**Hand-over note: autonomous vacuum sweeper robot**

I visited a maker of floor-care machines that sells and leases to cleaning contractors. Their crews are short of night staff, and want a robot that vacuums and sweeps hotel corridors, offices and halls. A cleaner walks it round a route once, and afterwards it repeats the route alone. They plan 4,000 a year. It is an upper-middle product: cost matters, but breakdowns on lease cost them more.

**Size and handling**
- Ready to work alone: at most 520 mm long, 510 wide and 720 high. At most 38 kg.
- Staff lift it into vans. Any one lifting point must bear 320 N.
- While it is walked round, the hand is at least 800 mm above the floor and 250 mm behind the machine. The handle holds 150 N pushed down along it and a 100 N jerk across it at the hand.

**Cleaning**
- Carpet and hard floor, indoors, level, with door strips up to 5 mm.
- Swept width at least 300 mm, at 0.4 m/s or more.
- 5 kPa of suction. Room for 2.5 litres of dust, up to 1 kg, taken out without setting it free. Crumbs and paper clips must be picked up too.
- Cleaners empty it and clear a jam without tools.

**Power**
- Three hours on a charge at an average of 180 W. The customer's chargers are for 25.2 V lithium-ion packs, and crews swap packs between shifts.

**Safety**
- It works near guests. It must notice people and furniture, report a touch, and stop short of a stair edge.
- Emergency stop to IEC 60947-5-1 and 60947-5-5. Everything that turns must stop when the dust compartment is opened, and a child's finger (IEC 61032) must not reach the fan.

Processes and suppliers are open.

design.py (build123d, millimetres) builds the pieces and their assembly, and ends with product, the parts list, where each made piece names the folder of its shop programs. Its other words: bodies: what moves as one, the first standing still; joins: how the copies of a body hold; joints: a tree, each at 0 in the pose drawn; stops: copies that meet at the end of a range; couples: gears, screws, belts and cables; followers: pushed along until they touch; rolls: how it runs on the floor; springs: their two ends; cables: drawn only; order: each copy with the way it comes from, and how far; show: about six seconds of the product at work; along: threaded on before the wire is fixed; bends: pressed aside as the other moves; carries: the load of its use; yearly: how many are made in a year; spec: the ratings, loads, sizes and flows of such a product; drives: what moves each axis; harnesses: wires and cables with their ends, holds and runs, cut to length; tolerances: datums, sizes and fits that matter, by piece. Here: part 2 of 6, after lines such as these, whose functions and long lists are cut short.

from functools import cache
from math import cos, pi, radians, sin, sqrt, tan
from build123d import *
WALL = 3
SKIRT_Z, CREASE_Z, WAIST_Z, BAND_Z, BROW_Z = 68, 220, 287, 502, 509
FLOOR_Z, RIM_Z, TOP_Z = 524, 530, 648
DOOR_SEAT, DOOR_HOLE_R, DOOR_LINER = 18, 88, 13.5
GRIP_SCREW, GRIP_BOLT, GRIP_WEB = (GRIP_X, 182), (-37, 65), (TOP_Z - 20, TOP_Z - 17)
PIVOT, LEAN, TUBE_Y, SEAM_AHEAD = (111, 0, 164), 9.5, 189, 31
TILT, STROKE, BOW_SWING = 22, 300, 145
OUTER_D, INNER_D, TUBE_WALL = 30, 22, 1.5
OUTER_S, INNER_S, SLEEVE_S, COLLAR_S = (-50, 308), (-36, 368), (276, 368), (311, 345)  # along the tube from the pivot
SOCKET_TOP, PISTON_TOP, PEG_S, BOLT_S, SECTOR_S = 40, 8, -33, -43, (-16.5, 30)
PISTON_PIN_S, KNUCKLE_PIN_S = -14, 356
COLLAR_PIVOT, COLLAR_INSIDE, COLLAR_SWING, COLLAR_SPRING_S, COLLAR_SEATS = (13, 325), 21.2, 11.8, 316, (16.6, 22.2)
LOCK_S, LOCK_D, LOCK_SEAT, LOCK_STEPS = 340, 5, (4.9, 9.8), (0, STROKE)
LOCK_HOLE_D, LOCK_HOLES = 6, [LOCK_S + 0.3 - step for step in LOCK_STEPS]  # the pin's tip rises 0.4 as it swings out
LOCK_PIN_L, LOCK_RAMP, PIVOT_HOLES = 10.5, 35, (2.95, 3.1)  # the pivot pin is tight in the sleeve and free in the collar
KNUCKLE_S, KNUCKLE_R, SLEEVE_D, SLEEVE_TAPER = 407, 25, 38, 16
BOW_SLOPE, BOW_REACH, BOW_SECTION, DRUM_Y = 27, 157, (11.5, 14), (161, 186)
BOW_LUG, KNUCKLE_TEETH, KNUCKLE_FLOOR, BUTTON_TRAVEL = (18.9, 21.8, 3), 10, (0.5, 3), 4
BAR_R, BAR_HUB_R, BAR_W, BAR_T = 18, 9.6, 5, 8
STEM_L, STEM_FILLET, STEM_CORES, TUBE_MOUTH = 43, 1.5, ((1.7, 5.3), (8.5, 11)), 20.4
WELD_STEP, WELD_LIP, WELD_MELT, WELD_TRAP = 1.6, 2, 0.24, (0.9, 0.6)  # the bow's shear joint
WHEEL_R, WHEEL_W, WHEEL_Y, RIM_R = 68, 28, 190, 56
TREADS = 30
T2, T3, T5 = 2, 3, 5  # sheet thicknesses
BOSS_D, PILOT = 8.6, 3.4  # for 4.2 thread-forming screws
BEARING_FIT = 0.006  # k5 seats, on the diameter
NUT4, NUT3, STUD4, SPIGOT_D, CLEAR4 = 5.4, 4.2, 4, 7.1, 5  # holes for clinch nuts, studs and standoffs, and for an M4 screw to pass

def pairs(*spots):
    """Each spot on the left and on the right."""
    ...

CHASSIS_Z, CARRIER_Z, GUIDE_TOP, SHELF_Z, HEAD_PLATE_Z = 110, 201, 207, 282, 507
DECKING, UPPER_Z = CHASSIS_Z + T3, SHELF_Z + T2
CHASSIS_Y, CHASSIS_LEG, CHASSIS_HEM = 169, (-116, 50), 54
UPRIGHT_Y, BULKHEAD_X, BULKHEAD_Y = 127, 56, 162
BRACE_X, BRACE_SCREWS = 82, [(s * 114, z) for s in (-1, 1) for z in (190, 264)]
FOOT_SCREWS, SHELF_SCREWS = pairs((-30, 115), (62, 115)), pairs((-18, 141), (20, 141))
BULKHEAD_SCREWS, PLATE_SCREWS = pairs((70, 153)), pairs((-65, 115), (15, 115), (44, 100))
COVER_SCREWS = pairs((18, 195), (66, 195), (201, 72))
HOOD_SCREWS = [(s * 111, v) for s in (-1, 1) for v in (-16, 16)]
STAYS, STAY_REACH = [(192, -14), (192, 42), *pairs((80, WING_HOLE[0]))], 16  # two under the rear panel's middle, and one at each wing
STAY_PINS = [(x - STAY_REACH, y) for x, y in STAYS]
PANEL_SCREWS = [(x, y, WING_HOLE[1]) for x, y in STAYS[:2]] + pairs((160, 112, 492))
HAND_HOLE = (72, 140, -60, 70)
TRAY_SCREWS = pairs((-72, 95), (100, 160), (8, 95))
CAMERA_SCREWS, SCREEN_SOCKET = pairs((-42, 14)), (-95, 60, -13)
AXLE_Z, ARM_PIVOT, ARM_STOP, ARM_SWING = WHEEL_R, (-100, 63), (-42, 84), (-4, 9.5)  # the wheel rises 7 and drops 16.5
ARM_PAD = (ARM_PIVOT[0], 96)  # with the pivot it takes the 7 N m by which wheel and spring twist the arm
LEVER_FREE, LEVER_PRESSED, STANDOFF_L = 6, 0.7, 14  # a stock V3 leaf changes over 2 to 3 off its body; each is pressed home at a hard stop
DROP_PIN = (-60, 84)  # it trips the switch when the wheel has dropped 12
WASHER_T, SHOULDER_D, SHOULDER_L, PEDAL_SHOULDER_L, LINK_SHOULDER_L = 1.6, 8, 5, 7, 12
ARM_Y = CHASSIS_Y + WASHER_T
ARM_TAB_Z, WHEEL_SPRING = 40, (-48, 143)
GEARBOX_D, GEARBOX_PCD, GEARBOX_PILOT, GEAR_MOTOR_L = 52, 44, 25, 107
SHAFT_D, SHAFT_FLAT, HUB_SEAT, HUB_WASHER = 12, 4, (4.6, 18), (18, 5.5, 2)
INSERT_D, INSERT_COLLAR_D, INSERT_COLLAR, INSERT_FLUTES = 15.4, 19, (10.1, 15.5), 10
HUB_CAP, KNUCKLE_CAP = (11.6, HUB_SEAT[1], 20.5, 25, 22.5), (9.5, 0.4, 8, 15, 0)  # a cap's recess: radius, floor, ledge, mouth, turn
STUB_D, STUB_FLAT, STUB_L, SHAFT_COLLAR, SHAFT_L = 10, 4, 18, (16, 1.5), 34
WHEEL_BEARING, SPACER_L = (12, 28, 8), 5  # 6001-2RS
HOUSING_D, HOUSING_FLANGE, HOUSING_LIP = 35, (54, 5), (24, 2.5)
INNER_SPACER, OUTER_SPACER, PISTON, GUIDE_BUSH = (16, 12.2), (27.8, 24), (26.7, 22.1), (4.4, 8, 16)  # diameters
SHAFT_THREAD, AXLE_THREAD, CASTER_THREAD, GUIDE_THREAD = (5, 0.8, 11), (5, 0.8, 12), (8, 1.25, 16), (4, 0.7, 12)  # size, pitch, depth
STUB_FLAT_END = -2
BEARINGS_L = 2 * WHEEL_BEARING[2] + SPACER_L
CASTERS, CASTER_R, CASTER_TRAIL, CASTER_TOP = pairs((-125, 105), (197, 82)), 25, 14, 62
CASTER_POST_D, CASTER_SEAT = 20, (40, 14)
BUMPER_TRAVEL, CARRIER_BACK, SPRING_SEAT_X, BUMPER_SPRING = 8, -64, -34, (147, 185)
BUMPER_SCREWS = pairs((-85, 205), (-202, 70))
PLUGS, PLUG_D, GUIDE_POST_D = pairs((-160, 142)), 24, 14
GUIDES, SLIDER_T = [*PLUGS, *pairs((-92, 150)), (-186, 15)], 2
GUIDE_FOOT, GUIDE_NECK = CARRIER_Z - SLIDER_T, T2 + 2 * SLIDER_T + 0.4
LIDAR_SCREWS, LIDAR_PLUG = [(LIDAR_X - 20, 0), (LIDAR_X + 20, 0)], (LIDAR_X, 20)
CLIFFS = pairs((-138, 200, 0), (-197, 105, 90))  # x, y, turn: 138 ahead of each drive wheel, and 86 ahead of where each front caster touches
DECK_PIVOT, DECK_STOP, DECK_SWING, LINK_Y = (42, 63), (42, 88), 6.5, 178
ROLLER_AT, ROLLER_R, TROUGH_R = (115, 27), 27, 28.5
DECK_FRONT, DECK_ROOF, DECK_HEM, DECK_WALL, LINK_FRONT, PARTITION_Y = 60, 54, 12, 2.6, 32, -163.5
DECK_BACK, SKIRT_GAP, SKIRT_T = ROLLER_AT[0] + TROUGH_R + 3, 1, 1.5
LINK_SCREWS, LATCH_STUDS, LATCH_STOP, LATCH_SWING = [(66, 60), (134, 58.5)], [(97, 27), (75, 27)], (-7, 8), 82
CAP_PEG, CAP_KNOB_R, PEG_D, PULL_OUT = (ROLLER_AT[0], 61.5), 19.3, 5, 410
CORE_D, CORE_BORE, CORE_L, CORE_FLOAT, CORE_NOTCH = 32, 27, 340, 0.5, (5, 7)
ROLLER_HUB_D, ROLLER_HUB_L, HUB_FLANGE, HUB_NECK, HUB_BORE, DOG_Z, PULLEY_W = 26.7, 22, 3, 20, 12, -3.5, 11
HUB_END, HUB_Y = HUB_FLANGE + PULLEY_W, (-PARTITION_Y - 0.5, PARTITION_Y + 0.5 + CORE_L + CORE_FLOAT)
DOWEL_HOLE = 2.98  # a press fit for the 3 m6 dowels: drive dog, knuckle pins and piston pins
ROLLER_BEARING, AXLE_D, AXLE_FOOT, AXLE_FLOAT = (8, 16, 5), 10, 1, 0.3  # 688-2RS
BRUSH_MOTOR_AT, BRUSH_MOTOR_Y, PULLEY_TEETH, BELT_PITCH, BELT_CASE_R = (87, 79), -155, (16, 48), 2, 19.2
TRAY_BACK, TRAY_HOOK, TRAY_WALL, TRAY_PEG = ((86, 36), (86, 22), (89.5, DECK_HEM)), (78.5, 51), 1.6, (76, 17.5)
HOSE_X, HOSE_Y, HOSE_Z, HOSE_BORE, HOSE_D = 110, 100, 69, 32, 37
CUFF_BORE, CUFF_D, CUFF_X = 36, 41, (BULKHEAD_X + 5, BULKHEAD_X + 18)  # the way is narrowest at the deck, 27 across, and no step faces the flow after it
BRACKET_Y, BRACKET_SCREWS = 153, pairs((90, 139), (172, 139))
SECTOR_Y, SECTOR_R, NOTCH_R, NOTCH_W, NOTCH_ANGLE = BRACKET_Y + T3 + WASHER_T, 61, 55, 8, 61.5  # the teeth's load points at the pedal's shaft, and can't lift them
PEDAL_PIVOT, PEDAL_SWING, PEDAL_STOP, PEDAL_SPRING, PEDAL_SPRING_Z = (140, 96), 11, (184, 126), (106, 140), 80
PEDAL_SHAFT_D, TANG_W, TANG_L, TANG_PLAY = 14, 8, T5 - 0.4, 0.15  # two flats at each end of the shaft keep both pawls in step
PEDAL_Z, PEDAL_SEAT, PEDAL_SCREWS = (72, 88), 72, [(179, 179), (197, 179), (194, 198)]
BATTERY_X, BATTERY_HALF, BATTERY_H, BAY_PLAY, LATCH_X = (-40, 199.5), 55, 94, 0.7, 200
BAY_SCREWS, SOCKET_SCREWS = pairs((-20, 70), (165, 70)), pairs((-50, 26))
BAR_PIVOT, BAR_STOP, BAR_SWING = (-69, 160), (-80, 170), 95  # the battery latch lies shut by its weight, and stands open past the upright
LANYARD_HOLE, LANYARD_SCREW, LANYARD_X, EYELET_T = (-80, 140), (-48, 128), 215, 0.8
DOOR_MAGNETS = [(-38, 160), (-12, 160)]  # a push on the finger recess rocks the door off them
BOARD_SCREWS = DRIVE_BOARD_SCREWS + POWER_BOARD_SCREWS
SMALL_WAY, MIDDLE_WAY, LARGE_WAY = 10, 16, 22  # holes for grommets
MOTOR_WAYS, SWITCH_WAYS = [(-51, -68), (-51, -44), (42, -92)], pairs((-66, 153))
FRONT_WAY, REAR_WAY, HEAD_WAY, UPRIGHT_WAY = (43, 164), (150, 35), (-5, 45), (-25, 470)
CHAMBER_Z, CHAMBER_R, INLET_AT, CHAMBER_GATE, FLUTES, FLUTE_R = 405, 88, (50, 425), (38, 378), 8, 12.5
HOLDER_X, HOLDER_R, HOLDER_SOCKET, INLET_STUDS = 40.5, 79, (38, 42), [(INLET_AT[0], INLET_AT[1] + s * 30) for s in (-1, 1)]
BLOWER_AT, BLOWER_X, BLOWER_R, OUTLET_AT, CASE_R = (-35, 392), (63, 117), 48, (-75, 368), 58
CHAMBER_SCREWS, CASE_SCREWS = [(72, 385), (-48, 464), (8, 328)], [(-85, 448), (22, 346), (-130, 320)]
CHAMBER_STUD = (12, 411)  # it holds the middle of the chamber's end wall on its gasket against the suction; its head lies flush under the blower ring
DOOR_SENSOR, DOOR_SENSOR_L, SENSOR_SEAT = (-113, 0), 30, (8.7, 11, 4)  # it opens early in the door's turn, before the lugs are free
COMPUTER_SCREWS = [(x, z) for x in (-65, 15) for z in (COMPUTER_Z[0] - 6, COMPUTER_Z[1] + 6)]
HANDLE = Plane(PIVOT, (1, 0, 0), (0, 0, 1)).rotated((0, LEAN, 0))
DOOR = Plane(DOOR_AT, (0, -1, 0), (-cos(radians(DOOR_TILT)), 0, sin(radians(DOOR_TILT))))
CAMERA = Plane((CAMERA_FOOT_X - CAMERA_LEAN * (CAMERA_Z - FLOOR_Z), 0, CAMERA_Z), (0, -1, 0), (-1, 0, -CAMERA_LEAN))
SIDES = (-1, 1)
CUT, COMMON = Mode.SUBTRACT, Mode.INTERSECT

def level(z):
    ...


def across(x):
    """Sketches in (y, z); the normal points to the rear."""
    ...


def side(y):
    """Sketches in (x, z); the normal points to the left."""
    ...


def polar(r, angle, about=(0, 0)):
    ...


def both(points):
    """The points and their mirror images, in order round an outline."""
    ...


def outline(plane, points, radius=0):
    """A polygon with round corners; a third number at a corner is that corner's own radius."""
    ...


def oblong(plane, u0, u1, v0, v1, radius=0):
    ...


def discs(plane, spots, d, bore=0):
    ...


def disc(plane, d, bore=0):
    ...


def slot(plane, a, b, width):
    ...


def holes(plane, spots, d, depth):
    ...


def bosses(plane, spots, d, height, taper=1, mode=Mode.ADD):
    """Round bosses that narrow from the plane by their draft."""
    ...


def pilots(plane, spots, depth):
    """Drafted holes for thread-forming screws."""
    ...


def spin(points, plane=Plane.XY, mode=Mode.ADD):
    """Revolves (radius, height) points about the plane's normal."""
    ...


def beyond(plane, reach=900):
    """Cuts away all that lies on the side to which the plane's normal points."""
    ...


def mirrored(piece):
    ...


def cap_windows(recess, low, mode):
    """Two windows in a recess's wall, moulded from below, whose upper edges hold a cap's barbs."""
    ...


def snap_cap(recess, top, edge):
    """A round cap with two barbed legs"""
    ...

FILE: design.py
def make_inner_tube():
    with BuildPart() as part:
        extrude(disc(level(INNER_S[0]), INNER_D, INNER_D - 2 * TUBE_WALL), INNER_S[1] - INNER_S[0])
        holes(side(20), [(0, PISTON_PIN_S), (0, KNUCKLE_PIN_S)], DOWEL_HOLE, 40)
        holes(side(20), [(0, s) for s in LOCK_HOLES], LOCK_HOLE_D, 20)
        bosses(level(INNER_S[1]), [(0, 0)], TUBE_MOUTH, -2, 45, CUT)  # clears the fillet of the knuckle's stem
    return part.part


def sleeve_bore():
    r, top = OUTER_D / 2, SLEEVE_S[1] - WALL
    return [(0, SLEEVE_S[0]), (r + 0.35, SLEEVE_S[0]), (r + 0.05, OUTER_S[1]), (r - 0.5, top), (INNER_D / 2 + 0.2, top), (INNER_D / 2 + 0.2, SLEEVE_S[1]), (0, SLEEVE_S[1])]


@cache
def sleeve_moulding():
    r, (low, high) = SLEEVE_D / 2, (COLLAR_S[0] - 2, COLLAR_S[1] + 1)
    with BuildSketch(level(OUTER_S[1])) as guides:
        with PolarLocations(13.7, 4, 45):
            Rectangle(5, 1.8)
    with BuildPart() as part:
        spin([(0, SLEEVE_S[0]), (r - 1.2, SLEEVE_S[0], 1.2), (r, SLEEVE_S[0] + SLEEVE_TAPER), (r, low), (r - 0.8, low), (r - 0.8, high), (r, high), (r, SLEEVE_S[1], 2), (0, SLEEVE_S[1])])
        spin(sleeve_bore(), mode=CUT)
        extrude(guides.sketch, SLEEVE_S[1] - OUTER_S[1] - 1, taper=-0.5)
        bosses(level(SLEEVE_S[1]), [(0, 0)], INNER_D + 0.4, OUTER_S[1] - SLEEVE_S[1], -0.5, CUT)
        extrude(oblong(side(r), -4.9, 4.9, LOCK_S - 6, LOCK_S + 5.2, 2), 7, taper=1, mode=CUT)
        bosses(side(r), [(0, COLLAR_SPRING_S)], 7, r - COLLAR_SEATS[0], 5, CUT)
    return part.part


def make_sleeve():
    with BuildPart() as part:
        add(sleeve_moulding())
        holes(across(-SLEEVE_D / 2), [COLLAR_PIVOT], PIVOT_HOLES[0], SLEEVE_D)
    return part.part


def collar_section(z, wall):
    return outline(level(z), [(u, v, *r) for v, u, *r in both([(8, 18.4 + wall), (COLLAR_INSIDE + wall, 18.1 + wall, 12 + wall)])])


@cache
def collar_moulding():
    inside = side(COLLAR_INSIDE)
    with BuildPart() as part:
        extrude(collar_section(COLLAR_S[0], 2.4), COLLAR_S[1] - COLLAR_S[0])
        extrude(collar_section(COLLAR_S[0], 0), COLLAR_S[1] - COLLAR_S[0], mode=CUT)
        extrude(oblong(side(8), -25, 25, *COLLAR_S), -17, taper=0.8, mode=COMMON)
        bosses(inside, [(0, LOCK_S)], 9, COLLAR_INSIDE - INNER_D / 2)
        bosses(side(INNER_D / 2), [(0, LOCK_S)], LOCK_D - 0.5, INNER_D / 2 + 0.4 - COLLAR_INSIDE, 0.6, CUT)
        holes(inside, [(0, COLLAR_SPRING_S)], 6.6, COLLAR_INSIDE - COLLAR_SEATS[1])
    return part.part


def make_collar():
    """A sprung pawl. One hand draws the handle out until the pins click in; a thumb on each collar's lower end lets it sink back by its weight."""
    r = LOCK_SEAT[0] / 2
    with BuildPart() as part:
        add(collar_moulding())
        spin([(0, 0), (r, 0), (r, LOCK_SEAT[1]), (0, LOCK_SEAT[1] + r * tan(radians(31)))], Plane((0, INNER_D / 2, LOCK_S), z_dir=(0, 1, 0)), CUT)
        holes(across(-25), [COLLAR_PIVOT], PIVOT_HOLES[1], 50)
    return part.part


def make_lock_pin():
    """A pull on the handle lifts it out by the ramp under its tip; a push bears on its top and draws it in"""
    with BuildPart() as part:
        extrude(disc(Plane.XY, LOCK_D), LOCK_PIN_L + LOCK_D)
        beyond(level(LOCK_PIN_L).rotated((LOCK_RAMP, 0, 0)))
    return part.part


@cache
def knuckle_room():
    """The toothed room of the lock bar, the groove in which the bow's lug runs, and the coring of the neck"""
    flank = lambda r: r * tan(pi / KNUCKLE_TEETH) - (BAR_W / 2 + 0.22) / cos(pi / KNUCKLE_TEETH)
    with BuildPart() as neck:
        for s in SIDES:
            for near, far in STEM_CORES:
                extrude(oblong(level(-15), s * near, s * far, INNER_S[1] - KNUCKLE_S + WALL, -15, 0.9), 27, taper=0.6)
        extrude(outline(side(0), [(-12, -20), (12, -20), (12, 11.2, 11), (-12, 11.2, 11)]), 40, mode=COMMON)
        bosses(level(12), [(0, 0)], 2 * KNUCKLE_R, -32, mode=CUT)
    with BuildPart() as part:
        spin([(0, -4), (KNUCKLE_R - 2.8, -4), (KNUCKLE_R - 3.1, 12), (12.5, 12), (12.3, KNUCKLE_FLOOR[0]), (0, KNUCKLE_FLOOR[0])])
        for k in range(KNUCKLE_TEETH):
            tooth = Plane.XY.rotated((0, 0, 90 + k * 360 / KNUCKLE_TEETH))
            extrude(outline(tooth.offset(-3), both([(12, flank(12)), (BAR_R, flank(BAR_R))])), 15, taper=-0.5, mode=CUT)
            extrude(oblong(tooth.offset(-0.6), BAR_R - 1, KNUCKLE_R, -1.3, 1.3), 12.6, taper=-0.5, mode=CUT)
        for s in SIDES:
            rib = Plane.XY.rotated((0, 0, 90 + s * BOW_SWING / 2)).offset(-3)
            extrude(oblong(rib, BOW_LUG[0] + 0.6, KNUCKLE_R, s * BOW_LUG[2], s * (BOW_LUG[2] + 2.6)), 15, taper=-0.5, mode=CUT)
        add(neck.part)
    return part.part


def make_knuckle():
    """About its pivot, z outward. The stem points to -y, and its three ribs run on through the neck."""
    neck, pin = INNER_S[1] - KNUCKLE_S, KNUCKLE_PIN_S - KNUCKLE_S
    with BuildPart() as stem:
        r, (near, far) = INNER_D / 2 - TUBE_WALL - 0.15, STEM_CORES[0]
        spin([(0, -1), (r + 2, -1), (r + 2, -0.25), (r, -0.25, STEM_FILLET), (r, STEM_L - 1), (r - 1, STEM_L - 0.1), (0, STEM_L)], side(neck))
        for s in SIDES:
            for way in SIDES:
                for start, stop in ((neck - 0.3, pin + 1.7), (pin - 1.7, neck - STEM_L - 3)):
                    extrude(oblong(level(way * 1.6), s * near, s * far, start, stop, 1.2), way * 9, taper=-0.6, mode=CUT)
        holes(level(8), [(0, LOCK_S - KNUCKLE_S)], LOCK_D + 3, 2)
    with BuildPart() as part:
        extrude(disc(side(-12), 28), -12 - neck)
        extrude(outline(across(-15), [(0, -15), (0, 15), (neck + 0.2, 15), (neck, 0), (neck + 0.2, -15)]), 30, mode=COMMON)
        bosses(level(-3), [(0, 0)], 2 * KNUCKLE_R + 1, -15, -1, CUT)
        spin([(0, -3), (7, -3), (KNUCKLE_R - 0.1, -3.4), (KNUCKLE_R, 0), (KNUCKLE_R - 0.3, 15, 3), (0, 15)])
        add(stem.part)
        add(knuckle_room(), mode=CUT)
        bosses(level(15), [(0, 0)], 19.2, KNUCKLE_FLOOR[1] - 15, 0.5, CUT)
        floor = level(KNUCKLE_FLOOR[1])
        holes(floor, [(0, 0)], 5.3, -2.6)
        for s in SIDES:  # the ways of the button's legs
            extrude(oblong(floor, s * 7.4, s * 9.6, -2.8, 2.8), -2.6, mode=CUT)
            extrude(outline(floor, [(-4.4, s * 6.6), (4.4, s * 6.6), (4.4, s * 8.8), (2, s * 9.6), (-2, s * 9.6), (-4.4, s * 8.8)]), -2.6, mode=CUT)
        cap_windows(KNUCKLE_CAP, -4, CUT)
        for way in SIDES:
            bosses(Plane.XY, [(0, pin)], 3, way * 10, -0.6, CUT)
    return part.part


def make_knuckle_cap():
    """The push button of the bow's lock: its four legs reach through the knuckle's floor to the lock bar."""
    with BuildPart() as part:
        add(snap_cap(KNUCKLE_CAP, 19, 1.5))
        for s in SIDES:
            for way in SIDES:
                extrude(oblong(level(KNUCKLE_FLOOR[1] + BUTTON_TRAVEL), s * 4, s * 12, way * 3, way * 12), -8, taper=-1, mode=CUT)
    return part.part


def make_lock_bar():
    """It turns with the bow, and a spring keeps its two ends between the knuckle's teeth"""
    with BuildPart() as part:
        extrude(disc(Plane.XY, 2 * BAR_HUB_R), BAR_T)
        extrude(oblong(Plane.XY, -BAR_R, BAR_R, -BAR_W / 2, BAR_W / 2, 0.6), BAR_T)
        holes(Plane.XY, [(0, 0)], 5.4, BAR_T)
    return part.part


@cache
def bow_body(inset=0):
    """The bow about its pivot axis, reaching to -x."""
    y = sum(DRUM_Y) / 2
    with BuildLine() as path:
        FilletPolyline(*both([(-8, y), (-72, y), (-BOW_REACH, 108)]), radius=48)
    with BuildSketch(Plane((-8, y, 0), (0, 1, 0), (1, 0, 0))) as section:
        Ellipse(BOW_SECTION[0] - inset, BOW_SECTION[1] - inset)
    with BuildPart() as part:
        sweep(section.sketch, path.line)
        near, far = DRUM_Y[0] + inset * 0.8, DRUM_Y[1] - inset * 0.8
        for s in SIDES:
            spin([(0, near), (7, near), (KNUCKLE_R - inset, near + 0.4), (KNUCKLE_R - inset, far - 0.4), (7, far), (0, far)], Plane((0, 0, 0), (1, 0, 0), (0, s, 0)))
    return part.part


def bar_pocket(mode):
    """In each drum: the keyhole in which the lock bar slides, and the room of its spring"""
    for s in SIDES:
        face, depth = side(s * DRUM_Y[1]), s * (BAR_T + 1.5)
        extrude(disc(face, 2 * BAR_HUB_R + 0.6), depth, mode=mode)
        extrude(outline(face, [(u, v) for v, u in both([(0, BAR_W / 2 + 0.3), (BAR_R + 0.4, BAR_W / 2 + 0.12)])]), depth, mode=mode)
        extrude(disc(face, 10.6), s * (DRUM_Y[1] - DRUM_Y[0] - 0.8 * WALL), mode=mode)


@cache
def bow_seam(s, outer, inner, past):
    """A band of the parting face on one side of the middle. It keeps away from the bolt's bore and the lock bar's pocket"""
    faces = [section(bow_body(inset), Plane.XY, mode=Mode.PRIVATE) for inset in (outer, inner)]
    with BuildSketch() as sketch:
        add(faces[0])
        add(faces[1], mode=CUT)
        add(oblong(Plane.XY, -2 * BOW_REACH, 2 * KNUCKLE_R, -s * past, s * TUBE_Y), mode=COMMON)
        add(oblong(Plane.XY, past - BAR_R - 2, BAR_R + 2 - past, s * (DRUM_Y[1] - 8), s * TUBE_Y), mode=CUT)
        add(oblong(Plane.XY, past - 6.5, 6.5 - past, 0, s * TUBE_Y), mode=CUT)
    return sketch.sketch


def make_bow_half():
    with BuildPart() as part:
        add(bow_body())
        add(bow_body(WALL), mode=CUT)
        for s in SIDES:
            extrude(oblong(side(s * (DRUM_Y[1] - 1)), -BOW_LUG[1], -BOW_LUG[0], 0, BOW_LUG[2] - 0.05), -s * 3)
            for x in (-3.7, 3.7):  # ribs that bear the bolt's squeeze and guide the lock bar
                extrude(oblong(level(0), x - 1.2, x + 1.2, s * (DRUM_Y[0] + 1.5), s * (DRUM_Y[1] - 1.5)), KNUCKLE_R - 2, taper=-0.6)
        bar_pocket(CUT)
        holes(side(200), [(0, 0)], 5.3, 400)
        beyond(-Plane.XY)
        # The lip of one half finds the other's flash trap and melts down its step, until the outer lands meet and set the pocket's size
        extrude(bow_seam(1, WELD_STEP - WELD_MELT / 2, WALL, -0.2), WELD_LIP, dir=(0, 0, -1))
        extrude(bow_seam(-1, WELD_STEP + WELD_MELT / 2, WALL + 0.5, 0), WELD_LIP + 0.5, dir=(0, 0, 1), mode=CUT)
        extrude(bow_seam(-1, WELD_TRAP[0], WALL + 0.5, 0), WELD_TRAP[1], dir=(0, 0, 1), mode=CUT)
    return part.part


def pedal_outline(z, inset=0):
    return outline(level(z), [(146 + inset, 236 - inset, 4.5 - inset), (146 + inset, 226.5 + inset, 4.5 - inset), (168 + inset, 226.5 + inset, 1 + inset), (168 + inset, 168 + inset, 5 - inset),
                              (229 - inset, 168 + inset, 4 - inset), (224 - inset, 236 - inset, 64 - inset)])


def make_pedal():
    with BuildSketch(level(PEDAL_Z[1])) as treads:
        with Locations((164, 172)):
            with PolarLocations(58, 9, 3, 99):
                SlotOverall(7, 2.6)
    with BuildPart() as part:
        extrude(pedal_outline(PEDAL_Z[0]), PEDAL_Z[1] - PEDAL_Z[0], taper=2)
        extrude(pedal_outline(PEDAL_Z[0], WALL), PEDAL_Z[1] - PEDAL_Z[0] - WALL, taper=2, mode=CUT)
        extrude(treads.sketch, 1.2, taper=10)
        bosses(level(PEDAL_SEAT), PEDAL_SCREWS, BOSS_D, PEDAL_Z[1] - PEDAL_SEAT - 1, -1)
        pilots(level(PEDAL_SEAT), PEDAL_SCREWS, 12.5)
    return part.part


# ---- Wheel: z runs outward from its inner face
def hub_face(drop=0):
    return [(HUB_CAP[0] + 0.1, 25 - drop), (15, 25 - drop), (18, 23.5 - drop), (30, 23.5 - drop), (42, 27.5 - drop), (50, 27.5 - drop)]


def hub_middle():
    return [(0, 0), (0, 17), (12.9, 17), (13.1, 23.5), *hub_face(1.5)[1:], (54.3, 25.2), (54.5, 0)]


@cache
def insert_body():
    low, high = INSERT_COLLAR
    with BuildSketch(level(low)) as collar:
        Circle(INSERT_COLLAR_D / 2)
        with PolarLocations(INSERT_COLLAR_D / 2 + 0.7, INSERT_FLUTES, HUB_CAP[4]):
            Circle(1.5, mode=CUT)
    with BuildPart() as part:
        extrude(disc(level(HUB_SEAT[0]), INSERT_D), HUB_SEAT[1] - HUB_SEAT[0])
        extrude(collar.sketch, high - low)
    return part.part


def make_hub_insert():
    """Steel takes the shaft's flat and the screw's clamp. The hub is moulded round both faces of its fluted collar"""
    with BuildPart() as part:
        add(insert_body())
        extrude(d_shape(level(0), SHAFT_D + 0.07, SHAFT_FLAT + 0.04), HUB_SEAT[1], mode=CUT)
    return part.part


@cache
def make_wheel_hub():
    with BuildSketch(level(9)) as ribs:
        with PolarLocations(31, 8):
            Rectangle(47, 1.8)
    with BuildPart() as webs:
        extrude(ribs.sketch, 17, taper=-0.6)
        spin(hub_middle(), mode=COMMON)
    with BuildPart() as part:
        spin([(0, HUB_SEAT[1]), HUB_CAP[:2], *hub_face(), (RIM_R - 0.3, 26.5), (RIM_R, 0), (RIM_R - WALL, 0), (RIM_R - WALL - 0.3, 24), *hub_face(WALL)[:0:-1],
              (14.3, 22), (14.1, HUB_SEAT[1] - WALL), (11.3, HUB_SEAT[1] - WALL), (11.2, HUB_SEAT[0] + 3.5), (0, HUB_SEAT[0] + 3.5)])
        add(webs.part)
        cap_windows(HUB_CAP, HUB_SEAT[0], CUT)
        add(insert_body(), mode=CUT)
    return part.part


def d_shape(plane, d, flat):
    with BuildSketch(plane) as sketch:
        Circle(d / 2)
        with Locations((flat + d / 2, 0)):
            Rectangle(d, d, mode=CUT)
    return sketch.sketch


def make_tyre():
    with BuildSketch(level(0), level(WHEEL_W - 9)) as treads:
        with PolarLocations(WHEEL_R, TREADS):
            Rectangle(5, 4)
    with BuildPart() as part:
        spin([(RIM_R, 0), (WHEEL_R, 0, 4), (WHEEL_R, WHEEL_W - 1.5, 4), (RIM_R - 0.3, WHEEL_W - 1.5)])
        extrude(treads.sketch, 9, mode=CUT)
    return part.part


def make_wheel_cap():
    return snap_cap(HUB_CAP, 26.5, 1)


# ---- Steel frame
def flange(start, end, inward, up, height, t, radius=3):
    """A bend of inner radius t and its leg. start and end lie on the outer corner; the sheet comes from inward."""
    start, end, inward, up = map(Vector, (start, end, inward, up))
    plane = Plane(start, inward, inward.cross(up))
    length = (end - start).dot(plane.z_dir)
    with BuildSketch(plane) as bend:
        with Locations((2 * t, 2 * t)):
            Circle(2 * t)
            Circle(t, mode=CUT)
        Rectangle(2 * t, 2 * t, align=Align.MIN, mode=COMMON)
    extrude(bend.sketch, length)
    extrude(outline(Plane(start, up, inward), [(2 * t, 0), (height, 0, radius), (height, length, radius), (2 * t, length)]), t)


def swung(point, pivot, angle):
    """A point in (x, z) after a turn about +y."""
    arm = Vector(point[0] - pivot[0], point[1] - pivot[1]).rotate(Axis.Z, -angle)
    return (pivot[0] + arm.X, pivot[1] + arm.Y)


def arc_slot(plane, point, pivot, first, last):
    """The slot in which a shoulder screw runs between two angles."""
    with BuildSketch(plane) as sketch:
        SlotArc(Edge.make_three_point_arc(*(swung(point, pivot, a) for a in (first, (first + last) / 2, last))), SHOULDER_D + 0.6)
    return sketch.sketch


def on(plane, point):
    return tuple(plane.to_local_coords(Vector(point)))[:2]


def switch_holes(place):
    return [place.from_local_coords((s * 11.1, -s * 5.15, 0)) for s in SIDES]  # V3 pattern


DROPPED = swung(DROP_PIN, ARM_PIVOT, ARM_SWING[1])
WHEEL_SWITCHES = [Plane((DROPPED[0] - 13, s * (CHASSIS_Y - T3 - 5.15), DROPPED[1] - 1.5 - LEVER_PRESSED - 8), (1, 0, 0), (0, -1, 0)) for s in SIDES]
BUMPER_SWITCHES = [Plane((CARRIER_BACK - T2 - LEVER_PRESSED - 8, s * (UPRIGHT_Y + T2 + 5.15), 168), (0, 0, -1), (0, -1, 0)) for s in SIDES]  # let go after 2 of the stroke
PEG = on(side(0), HANDLE.from_local_coords((0, 0, PEG_S)))
HANDLE_SWITCH = Plane((PEG[0] + 6.5 + LEVER_PRESSED + 8, 5.15 - BRACKET_Y, PEG[1] + 12), (0, 0, -1), (0, 1, 0))
CLIFF_SCREWS = [polar(s * 15, turn, (x, y)) for x, y, turn in CLIFFS for s in SIDES]
CHASSIS_NUTS = [*FOOT_SCREWS, *BRACKET_SCREWS, *BAY_SCREWS, *SOCKET_SCREWS]


def make_chassis():
    """Its nose backs the bumper's shell at the end of the stroke."""
    edge, (front, rear) = CHASSIS_Y - 2 * T3, CHASSIS_LEG
    flank, brow = CLIFFS[1][1] + 5, CLIFFS[3][0] - 5
    with BuildPart() as part:
        extrude(outline(level(CHASSIS_Z), both([(-212, 42, 8), (-193, 62, 4), (-193, 78, 3), (brow, 80, 2), (brow, 128, 8), (-159, flank, 4), (front - 2, flank, 2), (front - 2, 159), (front, 159), (front, edge),
                                                (rear, edge), (rear, 149, 5), (204, 149, 15), (222, 60, 30)])), T3)
        for s, switch in zip(SIDES, WHEEL_SWITCHES):
            flange((front, s * CHASSIS_Y, DECKING), (rear, s * CHASSIS_Y, DECKING), (0, -s, 0), (0, 0, -1), DECKING - CHASSIS_HEM, T3)
            holes(side(s * CHASSIS_Y), [ARM_PIVOT, ARM_PAD, ARM_STOP, DECK_PIVOT, DECK_STOP], 6, s * T3)
            holes(side(s * CHASSIS_Y), [on(side(0), p) for p in switch_holes(switch)], 3, s * T3)
            extrude(slot(side(s * CHASSIS_Y), swung(DROP_PIN, ARM_PIVOT, ARM_SWING[0]), DROPPED, 5.5), s * T3, mode=CUT)
            extrude(outline(side(s * CHASSIS_Y), [(-28, 40), (28, 40), (28, 102, 26), (-28, 102, 26)]), s * T3, mode=CUT)
        top = level(CHASSIS_Z)
        holes(top, CHASSIS_NUTS, NUT4, T3)
        holes(top, [PEDAL_SPRING], SPIGOT_D, T3)
        holes(top, CLIFF_SCREWS, 3, T3)
        for x, y, turn in CLIFFS:  # each sensor's whole face looks through a notch
            extrude(oblong(Plane((x, y, CHASSIS_Z), (*polar(1, turn), 0), (0, 0, 1)), -10.5, 10.5, -7.5, 7.5, 1), T3, mode=CUT)
        holes(top, GUIDES, CLEAR4, T3)
        holes(top, CASTERS, 9, T3)
        holes(top, BOARD_SCREWS, NUT3, T3)
        holes(top, pairs(WHEEL_SPRING), CLEAR4, T3)
        holes(top, MOTOR_WAYS, MIDDLE_WAY, T3)
        holes(top, SWITCH_WAYS, SMALL_WAY, T3)
        holes(top, [(HOSE_X, HOSE_Y)], HOSE_D + 6, T3)
    return part.part

@cache
def make_right_lower_upright():
    y, out = UPRIGHT_Y, UPRIGHT_Y + T2
    with BuildPart() as part:
        extrude(outline(side(out), [(-52, DECKING + 4), (78, DECKING + 4), (78, SHELF_Z - 4), (-27, SHELF_Z - 4), (-27, 198), (SPRING_SEAT_X + 4, 198), (SPRING_SEAT_X + 4, 172), (-27, 172), (-27, 165), (-64, 165, 3),
                                    (-64, 186, 4), (-86, 186, 4), (-86, 150, 4), (-52, 150, 3)]), T2)
        flange((-52, out, DECKING), (78, out, DECKING), (0, 0, 1), (0, -1, 0), 21, T2)
        flange((-27, y, SHELF_Z), (78, y, SHELF_Z), (0, 0, -1), (0, 1, 0), 21, T2)
        flange((SPRING_SEAT_X, y, 172), (SPRING_SEAT_X, y, 198), (1, 0, 0), (0, 1, 0), 29, T2)
        flange((BRACE_X, out, DECKING + 8), (BRACE_X, out, SHELF_Z - 8), (-1, 0, 0), (0, -1, 0), 25, T2)
        holes(across(BRACE_X), BRACE_SCREWS, NUT4, -T2)
        holes(level(DECKING), FOOT_SCREWS, CLEAR4, T2)
        holes(level(SHELF_Z), SHELF_SCREWS, NUT4, -T2)
        holes(across(SPRING_SEAT_X), [BUMPER_SPRING], SPIGOT_D, T2)
        holes(side(out), [on(side(0), p) for p in switch_holes(BUMPER_SWITCHES[1])], NUT3, T2)
    return part.part


def make_left_lower_upright():
    return mirrored(make_right_lower_upright())


def make_frame_brace():
    """A portal over the battery bay that keeps the lower uprights from racking sideways."""
    face = across(BRACE_X)
    with BuildPart() as part:
        extrude(outline(face, [(y, z, r) for z, y, r in both([(SHELF_Z - 8, UPRIGHT_Y - 3, 4), (180, UPRIGHT_Y - 3, 4), (180, 104, 4), (240, 80, 12)])]), T2)
        holes(face, BRACE_SCREWS, 5.5, T2)
    return part.part


@cache
def upper_upright():
    y, out, back = UPRIGHT_Y, UPRIGHT_Y + T2, -DOOR_SEAT - WALL
    ear = lambda v, depth: DOOR.from_local_coords((-out, v, back - depth))
    with BuildPart() as part:
        extrude(outline(side(out), [(-78, UPPER_Z + 4), (32, UPPER_Z + 4), (32, HEAD_PLATE_Z - 4), (-78, HEAD_PLATE_Z - 4), (-78, HEAD_PLATE_Z - 12),
                                    *(on(side(0), ear(*p)) for p in ((26, 12), (26, 4), (-26, 4), (-26, 12))), (-78, UPPER_Z + 12)]), T2)
        flange((-78, y, UPPER_Z), (32, y, UPPER_Z), (0, 0, 1), (0, 1, 0), 21, T2)
        flange((-78, out, HEAD_PLATE_Z), (32, out, HEAD_PLATE_Z), (0, 0, -1), (0, -1, 0), 21, T2)
        flange(ear(-26, 0), ear(26, 0), -DOOR.z_dir, (0, -1, 0), 25, T2)
        holes(level(UPPER_Z), SHELF_SCREWS, CLEAR4, T2)
        holes(level(HEAD_PLATE_Z), PLATE_SCREWS, NUT4, -T2)
        holes(DOOR.offset(back), HOOD_SCREWS, NUT4, -T2)
    return part.part


def make_right_upper_upright():
    with BuildPart() as part:
        add(upper_upright())
        holes(side(UPRIGHT_Y), COMPUTER_SCREWS, NUT4, -T2)
        holes(side(UPRIGHT_Y), [UPRIGHT_WAY], LARGE_WAY, -T2)
        holes(DOOR.offset(-DOOR_SEAT - WALL), [DOOR_SENSOR], SENSOR_SEAT[0], -T2)
    return part.part


def make_left_upper_upright():
    return mirrored(upper_upright())


def make_shelf():
    top = level(SHELF_Z)
    with BuildPart() as part:
        extrude(outline(top, both([(-208, 70, 60), (-186, 194, 75), (88, 205, 5), (88, 158, 5), (192, 158, 55), (211, 70, 60)])), T2)
        holes(top, [*COVER_SCREWS, *BULKHEAD_SCREWS], NUT4, T2)
        holes(top, STAY_PINS, STUD4, T2)
        holes(top, SHELF_SCREWS, CLEAR4, T2)
        holes(top, LIDAR_SCREWS, 3.4, T2)
        holes(top, [LIDAR_PLUG], 14, T2)
        holes(top, [FRONT_WAY], MIDDLE_WAY, T2)
        holes(top, [REAR_WAY], LARGE_WAY, T2)
        extrude(slot(top, (HOSE_X, 62), (HOSE_X, 72), HOSE_D + 5), T2, mode=CUT)
    return part.part


def make_bulkhead():
    x, y, face = BULKHEAD_X, BULKHEAD_Y, across(BULKHEAD_X)
    with BuildPart() as part:
        extrude(oblong(face, -y, y, UPPER_Z + 4, HEAD_PLATE_Z - 4), T2)
        flange((x, -y, UPPER_Z), (x, y, UPPER_Z), (0, 0, 1), (1, 0, 0), 21, T2)
        flange((x + T2, -y, HEAD_PLATE_Z), (x + T2, y, HEAD_PLATE_Z), (0, 0, -1), (-1, 0, 0), 21, T2)
        holes(level(UPPER_Z), BULKHEAD_SCREWS, CLEAR4, T2)
        holes(level(HEAD_PLATE_Z), PLATE_SCREWS, NUT4, -T2)
        holes(face, CHAMBER_SCREWS, NUT4, T2)
        holes(face, [*CASE_SCREWS, *INLET_STUDS, CHAMBER_STUD], STUD4, T2)
        holes(face, [INLET_AT], CUFF_BORE + 2, T2)
        holes(face, [BLOWER_AT], 50, T2)
        holes(face, [CHAMBER_GATE], 8, T2)  # clears the stub of the chamber's sprue
        holes(face, [(y, z - 1) for _, y, z in PANEL_SCREWS[2:]], 13, T2)  # the driver's way to the rear panel
    return part.part


def make_head_plate():
    top, rear = level(HEAD_PLATE_Z), PANEL_SCREWS[2][0]
    with BuildPart() as part:
        extrude(outline(top, both([(-84, 135, 20), (-25, 188, 30), (112, 188, 8), (112, 138, 4), (rear - 4, 138)])), T2)
        flange((rear, -138, BROW_Z), (rear, 138, BROW_Z), (-1, 0, 0), (0, 0, -1), 25, T2)
        extrude(oblong(top, *HAND_HOLE, 10), T2, mode=CUT)
        extrude(oblong(top, -21, 20, 0, 85, 12), T2, mode=CUT)
        holes(top, pairs(GRIP_BOLT), 6.6, T2)
        holes(top, [*PLATE_SCREWS, *TRAY_SCREWS, *pairs(GRIP_SCREW)], CLEAR4, T2)
        holes(across(rear), [p[1:] for p in PANEL_SCREWS[2:]], 5.5, -T2)
    return part.part


def make_panel_stay():
    x, _, z = PANEL_SCREWS[0]
    with BuildPart() as part:
        extrude(outline(level(UPPER_Z), both([(x - 24, 9, 3), (x - 4, 9)])), T2)
        flange((x, -9, UPPER_Z), (x, 9, UPPER_Z), (-1, 0, 0), (0, 0, 1), z + 8 - UPPER_Z, T2)
        holes(level(UPPER_Z), [(x - STAY_REACH, 0)], CLEAR4, T2)
        holes(across(x), [(0, z)], 5.5, -T2)
    return part.part


def make_battery_bay():
    y, top, (front, rear) = BATTERY_HALF + BAY_PLAY, DECKING + BATTERY_H + BAY_PLAY, (BATTERY_X[0] + 8, 180)
    ear = (LANYARD_HOLE[1] - 7, BAR_STOP[1] + 10)
    with BuildPart() as part:
        extrude(oblong(level(top), front, rear, T2 - y, y - T2), T2)
        for s in SIDES:
            flange((front, s * (y + T2), top + T2), (rear, s * (y + T2), top + T2), (0, -s, 0), (0, 0, -1), top - DECKING - T2, T2, 0)
            flange((front, s * y, DECKING), (rear, s * y, DECKING), (0, 0, 1), (0, s, 0), 21, T2)
        extrude(oblong(side(-y), rear, LATCH_X - 2 * T2, *ear), T2)
        flange((LATCH_X, -y, ear[0]), (LATCH_X, -y, ear[1]), (-1, 0, 0), (0, -1, 0), 32, T2)
        holes(level(DECKING), BAY_SCREWS, 5.5, T2)
        holes(across(LATCH_X), [BAR_PIVOT], 6, -T2)
        holes(across(LATCH_X), [BAR_STOP, LANYARD_HOLE], STUD4, -T2)
    return part.part


def make_battery_latch():
    """A captive bar that swings down behind the pack. The door's magnets hold only on the shut bar."""
    (y, z), half = BAR_PIVOT, BAR_STOP[1] - BAR_PIVOT[1] - STUD4 / 2
    with BuildPart() as part:
        extrude(oblong(across(LATCH_X), y - 16, DOOR_MAGNETS[1][0] + 8, z - half, z + half, 3), T3)
        flange((LATCH_X, y + 28, z - half - 2 * T3), (LATCH_X, y + 46, z - half - 2 * T3), (0, 0, 1), (1, 0, 0), 18, T3)
        holes(across(LATCH_X), [BAR_PIVOT], SHOULDER_D + 0.2, T3)
    return part.part


def make_bumper_carrier():
    top, back = level(CARRIER_Z), CARRIER_BACK
    with BuildPart() as part:
        right = [(-208, 82, 10), (-184, 170, 30), (-92, 212, 6), (-76, 212, 6), (back - 8, 166), (back - 4, 166), (back - 4, 131), (-150, 122, 10), (-174, 70, 10)]
        extrude(outline(top, both(right)), T2)
        for s in SIDES:
            flange((back, s * 131, CARRIER_Z + T2), (back, s * 166, CARRIER_Z + T2), (-1, 0, 0), (0, 0, -1), 52, T2)
        for x, y in GUIDES:  # only one pair guides sideways, so that a hit on a corner swings the bumper and doesn't jam it
            end, half = GUIDE_BUSH[1] / 2 + 0.05, 4.3 if (x, y) in PLUGS else 6.5
            extrude(oblong(top, x - BUMPER_TRAVEL - end, x + end, y - half, y + half, 3), T2, mode=CUT)
        holes(top, BUMPER_SCREWS, CLEAR4, T2)
        holes(across(back), [(s * BUMPER_SPRING[0], BUMPER_SPRING[1]) for s in SIDES], SPIGOT_D, -T2)
    return part.part


def gearbox_holes(about=(0, 0)):
    return [polar(GEARBOX_PCD / 2, 45 + 90 * k, about) for k in range(4)]


@cache
def make_right_wheel_arm():
    out, low = ARM_Y + T3, ARM_TAB_Z + 2 * T3
    face = side(out)
    with BuildPart() as part:
        extrude(outline(face, [(-115, 51, 10), (-66, low + 6), (-66, low), (-32, low), (-32, low + 4), (-26, low + 4), (-22, 41, 6), (27, 41, 26), (27, 95, 26), (-52, 104, 10), (-115, 107, 10)]), T3)
        flange((-66, out, ARM_TAB_Z), (-32, out, ARM_TAB_Z), (0, 0, 1), (0, -1, 0), 42, T3)
        holes(face, [ARM_PIVOT], SHOULDER_D + 0.2, T3)
        holes(face, [(0, AXLE_Z)], GEARBOX_PILOT + 0.2, T3)
        holes(face, gearbox_holes((0, AXLE_Z)), 4.5, T3)
        for screw, spare in ((ARM_STOP, -0.25), (ARM_PAD, 1)):
            extrude(arc_slot(face, screw, ARM_PIVOT, -ARM_SWING[1] - spare, spare - ARM_SWING[0]), T3, both=True, mode=CUT)
        holes(level(ARM_TAB_Z), [WHEEL_SPRING], CLEAR4, T3)
        holes(face, [DROP_PIN], 3, T3)
    return part.part


def make_left_wheel_arm():
    return mirrored(make_right_wheel_arm())


def on_tube(s, behind=0):
    return on(side(0), HANDLE.from_local_coords((behind, 0, s)))


def handle_bracket(s):
    out, low, (x, z) = s * (BRACKET_Y + T3), DECKING + 2 * T3, PEDAL_PIVOT
    with BuildPart() as part:
        extrude(outline(side(out), [(80, low), (x - 13, low), (x - 13, z - 13, 12), (x + 13, z - 13, 12), (x + 13, low), (193, low), (193, 136, 5), (124, 177, 8), (98, 177, 8), (80, 150, 8)]), s * T3)
        for start, end in ((80, x - 16), (x + 16, 193)):
            flange((start, out, DECKING), (end, out, DECKING), (0, 0, 1), (0, -s, 0), 26, T3)
        holes(level(DECKING), BRACKET_SCREWS, CLEAR4, T3)
        holes(side(out), [PIVOT[::2]], SHOULDER_D + 0.2, s * T3)
        holes(side(out), [PEDAL_PIVOT], PEDAL_SHAFT_D + 0.3, s * T3)
        extrude(arc_slot(side(out), PEG, PIVOT[::2], 0.2, TILT - 0.2), T3, both=True, mode=CUT)
        extrude(slot(side(out), on_tube(SECTOR_S[0]), swung(on_tube(SECTOR_S[0]), PIVOT[::2], TILT), 12), T3, both=True, mode=CUT)
        if s > 0:
            holes(side(out), [PEDAL_STOP], 6, T3)
        else:
            holes(side(out), [on(side(0), p) for p in switch_holes(HANDLE_SWITCH)], 3, -T3)
    return part.part


def make_right_handle_bracket():
    return handle_bracket(1)


def make_left_handle_bracket():
    return handle_bracket(-1)


def round_pivot(angle, r, aside=0):
    """A point r from the handle's pivot, so many degrees behind straight down."""
    return swung((PIVOT[0] + aside, PIVOT[2] - r), PIVOT[::2], -angle)


def tooth(face, angle, play=0):
    return outline(face, [round_pivot(angle, r, v) for r, v in both([(NOTCH_R, NOTCH_W / 2 - 0.3 + play), (SECTOR_R + 6, NOTCH_W / 2 + 0.3 + play)])])


def make_lock_sector():
    """Screwed to a tube's socket; one notch keeps the handle upright, the other tilted."""
    face = side(0)
    with BuildPart() as part:
        extrude(outline(face, [(*on_tube(SOCKET_TOP, -10), 6), (*on_tube(SOCKET_TOP, 10), 6), round_pivot(NOTCH_ANGLE + TILT, 80), round_pivot(NOTCH_ANGLE - 4, 74), (*on_tube(BOLT_S, -10), 6)]), T5)
        extrude(discs(face, [PIVOT[::2]], 2 * SECTOR_R), T5, mode=COMMON)
        for angle in (NOTCH_ANGLE, NOTCH_ANGLE + TILT):
            extrude(tooth(face, angle, 0.2), T5, mode=CUT)
        holes(face, [PIVOT[::2], PEG], 6, T5)
        holes(face, [on_tube(s) for s in SECTOR_S], 6.4, T5)
    return part.part


def tang_hole(face):
    with BuildSketch(face) as sketch:
        with Locations(PEDAL_PIVOT):
            Circle(PEDAL_SHAFT_D / 2 + 0.1)
            Rectangle(2 * PEDAL_SHAFT_D, TANG_W + TANG_PLAY, mode=COMMON)
    return sketch.sketch


def pawl(face, corners):
    extrude(outline(face, corners), T5)
    holes(face, [PIVOT[::2]], 2 * SECTOR_R + 3, T5)
    extrude(tooth(face, NOTCH_ANGLE), T5)
    extrude(tang_hole(face), T5, mode=CUT)


def make_left_pawl():
    x, z = PEDAL_PIVOT
    with BuildPart() as part:
        pawl(side(-SECTOR_Y), [(x - 13, z - 11, 9), (x + 12, z - 11, 12), (184, 130, 6), (170, 143), (x - 13, 112)])
    return part.part


def make_pedal_lever():
    """The right pawl, with the pedal's foot behind its shaft and the spring's seat ahead of it."""
    out, (x, z), seat = SECTOR_Y + T5, PEDAL_PIVOT, PEDAL_SPRING[0]
    low, arm = PEDAL_SEAT + T5, PEDAL_SPRING_Z + T5
    with BuildPart() as part:
        pawl(side(out), [(seat - 9, arm), (172, arm, 4), (172, low), (204, low), (204, 100, 10), (192, 143, 8), (165, 143), (x, z + 14), (seat - 9, z + 2, 5)])
        flange((172, SECTOR_Y, PEDAL_SEAT - T5), (204, SECTOR_Y, PEDAL_SEAT - T5), (0, 0, 1), (0, 1, 0), 48, T5)
        flange((seat - 9, out, PEDAL_SPRING_Z - T5), (seat + 9, out, PEDAL_SPRING_Z - T5), (0, 0, 1), (0, -1, 0), 32, T5)
        extrude(arc_slot(side(out), PEDAL_STOP, PEDAL_PIVOT, 0.35 - PEDAL_SWING, 0.6), T5, both=True, mode=CUT)
        holes(level(PEDAL_SEAT), PEDAL_SCREWS, CLEAR4, -T5)
        holes(level(PEDAL_SPRING_Z), [PEDAL_SPRING], SPIGOT_D, -T5)
    return part.part


BELT_LINE = Vector(ROLLER_AT[0] - BRUSH_MOTOR_AT[0], 0, ROLLER_AT[1] - BRUSH_MOTOR_AT[1])
BELT = Plane((BRUSH_MOTOR_AT[0], BRUSH_MOTOR_Y, BRUSH_MOTOR_AT[1]), BELT_LINE, (0, -1, 0))  # x toward the roller, z outward
BELT_CASE_SCREW, BRUSH_MOTOR_SCREWS = on(side(0), BELT.from_local_coords((4, BELT_CASE_R + 2.5))), pairs((0, 12.5))


def behind_tray(clear):
    """The corners of the tray's back from its sill down, moved to the rear."""
    return [(x + clear, z) for x, z in TRAY_BACK]


def latch_stop(k):
    x, z = LATCH_STUDS[k]
    return (x + SIDES[k] * LATCH_STOP[0], z + LATCH_STOP[1])


def deck_link(k, face, foot):
    extrude(outline(face, [*foot, (DECK_BACK + 2, 64, 8), (114, 100, 8), (LINK_FRONT, 100, 8)]), T2)
    holes(face, [DECK_PIVOT], SHOULDER_D + 0.2, T2)
    extrude(slot(face, *(swung(DECK_STOP, DECK_PIVOT, s * (DECK_SWING - 0.5)) for s in SIDES), SHOULDER_D + 0.5), T2, mode=CUT)
    holes(face, LINK_SCREWS, CLEAR4, T2)
    holes(face, [LATCH_STUDS[k], latch_stop(k)], STUD4, T2)


def make_left_deck_link():
    """The lid of the belt case; it is cut away in front, where the tray slides out."""
    face, low = side(-LINK_Y), ROLLER_AT[1] - BELT_CASE_R + 0.7
    with BuildPart() as part:
        deck_link(0, face, [(LINK_FRONT, DECK_ROOF - 1, 4), (TRAY_HOOK[0] + 1, DECK_ROOF - 1, 1), *behind_tray(2), (ROLLER_AT[0] - 20, low, 4), (ROLLER_AT[0] + 17, low, 20)])
        holes(face, [ROLLER_AT], 5.3, T2)
        holes(face, [BELT_CASE_SCREW], CLEAR4, T2)
        holes(face, [on(side(0), BELT.from_local_coords(p)) for p in BRUSH_MOTOR_SCREWS], 4.5, T2)  # the key's way to tension the belt
    return part.part


def make_right_deck_link():
    """The brush slides out through its arch."""
    face = side(LINK_Y + T2)
    with BuildPart() as part:
        deck_link(1, face, [(LINK_FRONT, DECK_ROOF, 8), (DECK_FRONT, DECK_HEM, 6), (DECK_BACK + 2, DECK_HEM, 3)])
        holes(face, [ROLLER_AT], 2 * TROUGH_R, T2)
        holes(face, [TRAY_PEG, CAP_PEG], PEG_D + 0.5, T2)
    return part.part


CAMERA_BACK = CAMERA.offset(-27)
DEPTH_SCREWS, CODE_SCREWS = [(0, -22), (0, 22)], [(-30, -6), (-30, 10)]


def make_camera_bracket():
    lean = CAMERA.y_dir
    foot = CAMERA_BACK.origin + lean * ((FLOOR_Z - CAMERA_BACK.origin.Z) / lean.Z)
    top, thick = CAMERA_BACK.origin + lean * 32, -CAMERA.z_dir * T2
    heel = top + thick + lean * ((FLOOR_Z + T2 - (top + thick).Z) / lean.Z)
    with BuildPart() as part:
        extrude(outline(side(42), [(-32, FLOOR_Z), (-32, FLOOR_Z + T2), (heel.X, heel.Z, T2), on(side(0), top + thick), (top.X, top.Z), (foot.X, foot.Z, 2 * T2)]), 64)
        holes(level(FLOOR_Z), CAMERA_SCREWS, NUT4, T2)
        holes(CAMERA_BACK, [*DEPTH_SCREWS, *CODE_SCREWS], 3.4, -T2)
    return part.part


# ---- Turned and sawn pieces
def bush_profile(d, bore, length, edge=0.3):
    return [(bore / 2, 0), (d / 2 - edge, 0), (d / 2, edge), (d / 2, length - edge), (d / 2 - edge, length), (bore / 2, length)]


def ring(d, bore, length, edge=0.3):
    with BuildPart() as part:
        spin(bush_profile(d, bore, length, edge))
    return part.part


def tapped(plane, d, pitch, depth):
    """A blind tapped hole that goes in along the plane's normal."""
    core, drilled = (d - pitch) / 2, depth + 3 * pitch
    spin([(0, 0), (d / 2, 0), (d / 2, depth), (core, depth), (core, drilled), (0, drilled + core * tan(radians(31)))], plane, CUT)


def make_bearing_housing():
    r, seat, (flange_d, flange_t), (lip_d, lip_t) = HOUSING_D / 2, WHEEL_BEARING[1] / 2, HOUSING_FLANGE, HOUSING_LIP
    top = BEARINGS_L + lip_t
    with BuildPart() as part:
        spin([(seat + 0.5, 0), (flange_d / 2, 0), (flange_d / 2, flange_t), (r, flange_t, 0.2), (r, top - 0.5), (r - 0.5, top), (lip_d / 2, top), (lip_d / 2, BEARINGS_L), (seat, BEARINGS_L), (seat, 0.5)])
        holes(Plane.XY, gearbox_holes(), 4.5, flange_t)
    return part.part


def make_wheel_shaft():
    r, stub, (collar_d, collar_t) = (SHAFT_D + BEARING_FIT) / 2, STUB_D / 2 - 0.02, SHAFT_COLLAR
    with BuildPart() as part:
        spin([(0, -STUB_L), (stub - 0.5, -STUB_L), (stub, 0.5 - STUB_L), (stub, -collar_t), (collar_d / 2, -collar_t), (collar_d / 2, 0), (r, 0), (r, SHAFT_L - 0.5), (r - 0.5, SHAFT_L), (0, SHAFT_L)])
        extrude(oblong(across(SHAFT_FLAT), -8, 8, BEARINGS_L, SHAFT_L), 4, mode=CUT)
        extrude(oblong(across(STUB_FLAT), -8, 8, -STUB_L, STUB_FLAT_END), 4, mode=CUT)
        tapped(-level(SHAFT_L), *SHAFT_THREAD)
    return part.part


def make_inner_spacer():
    return ring(*INNER_SPACER, SPACER_L)


def make_outer_spacer():
    return ring(*OUTER_SPACER, SPACER_L)


def post(d, length, thread, pitch, depth):
    with BuildPart() as part:
        spin(bush_profile(d, 0, length, 0.5))
        for end in (Plane.XY, -level(length)):
            tapped(end, thread, pitch, depth)
    return part.part


def make_caster_post():
    """Its wide seat spreads a sill's blow over the chassis."""
    (seat, land), length = CASTER_SEAT, CHASSIS_Z - CASTER_TOP
    with BuildPart() as part:
        spin([(0, 0), (CASTER_POST_D / 2, 0), (seat / 2, length - land), (seat / 2, length - 0.5), (seat / 2 - 0.5, length), (0, length)])
        for end in (Plane.XY, -level(length)):
            tapped(end, *CASTER_THREAD)
    return part.part


def make_guide_post():
    return post(GUIDE_POST_D, GUIDE_FOOT - DECKING, *GUIDE_THREAD)


def make_roller_axle():
    """A stub on which both inner rings are a slip fit, with end float under the screw's head."""
    seat, tip, foot = ROLLER_BEARING[0] / 2 - 0.01, -ROLLER_HUB_L - AXLE_FLOAT, HUB_END + AXLE_FOOT
    with BuildPart() as part:
        spin([(0, tip), (seat - 0.3, tip), (seat, tip + 0.3), (seat, HUB_END), (AXLE_D / 2, HUB_END), (AXLE_D / 2, foot), (0, foot)])
        for end in (level(tip), -level(foot)):
            tapped(end, *AXLE_THREAD)
    return part.part


def make_roller_hub():
    """The brush slips over its nose, up to the flange at z = 0; the left one carries the pulley and the drive dog."""
    r, neck, seat, depth, tip = ROLLER_HUB_D / 2, HUB_NECK / 2 - 0.03, (ROLLER_BEARING[1] - BEARING_FIT) / 2, ROLLER_BEARING[2], -ROLLER_HUB_L
    with BuildPart() as part:
        spin([(seat + 0.3, tip), (r - 2.5, tip), (r, tip + 4), (r, 0), (CORE_D / 2, 0), (CORE_D / 2, HUB_FLANGE), (neck, HUB_FLANGE), (neck, HUB_END - 0.3), (neck - 0.3, HUB_END), (seat + 0.3, HUB_END),
              (seat, HUB_END - 0.3), (seat, HUB_END - depth), (HUB_BORE / 2, HUB_END - depth), (HUB_BORE / 2, tip + depth), (seat, tip + depth), (seat, tip + 0.3)])
        holes(across(0), [(0, DOG_Z)], DOWEL_HOLE, r)
    return part.part


def make_roller_core():
    """A notch for the drive dog at each end, so that it goes in either way round."""
    width, depth = CORE_NOTCH
    with BuildPart() as part:
        extrude(disc(Plane.XY, CORE_D, CORE_BORE), CORE_L / 2, both=True)
        for s in SIDES:
            extrude(slot(across(0), (0, s * (CORE_L / 2 - depth + width / 2)), (0, s * (CORE_L / 2 + width)), width), CORE_D, mode=CUT)
    return part.part


def make_pedal_shaft():
    r, end = PEDAL_SHAFT_D / 2, SECTOR_Y + TANG_L
    with BuildPart() as part:
        spin(both([(r, end - 0.5), (r - 0.5, end), (0, end)]))
        for s in SIDES:
            for way in SIDES:
                extrude(oblong(across(way * TANG_W / 2), -r, r, s * SECTOR_Y, s * end), way * r, mode=CUT)
        for face in (level(-end), -level(end)):
            tapped(face, *SHAFT_THREAD)
    return part.part


def socket_section(z):
    with BuildSketch(level(z)) as sketch:
        add(oblong(Plane.XY, -18, 18, SECTOR_Y + T5 - TUBE_Y, 18, 9))
        Circle(OUTER_D / 2 + 0.1, mode=CUT)
    return sketch.sketch


def make_tube_socket():
    with BuildPart() as part:
        extrude(socket_section(OUTER_S[0]), SOCKET_TOP - OUTER_S[0])
        holes(side(-10), [(0, s) for s in SECTOR_S], 6, 20)
        holes(side(-10), [(0, 0), (0, PEG_S)], 6.5, 20)
        holes(across(-20), [(0, BOLT_S)], 4.2, 40)
    return part.part


# ---- Hidden mouldings and soft pieces
def make_tube_piston():
    with BuildPart() as part:
        spin([(a, b + INNER_S[0]) for a, b in bush_profile(*PISTON, PISTON_TOP - INNER_S[0], 0.4)])
        holes(side(20), [(0, PISTON_PIN_S)], 3, 40)
    return part.part
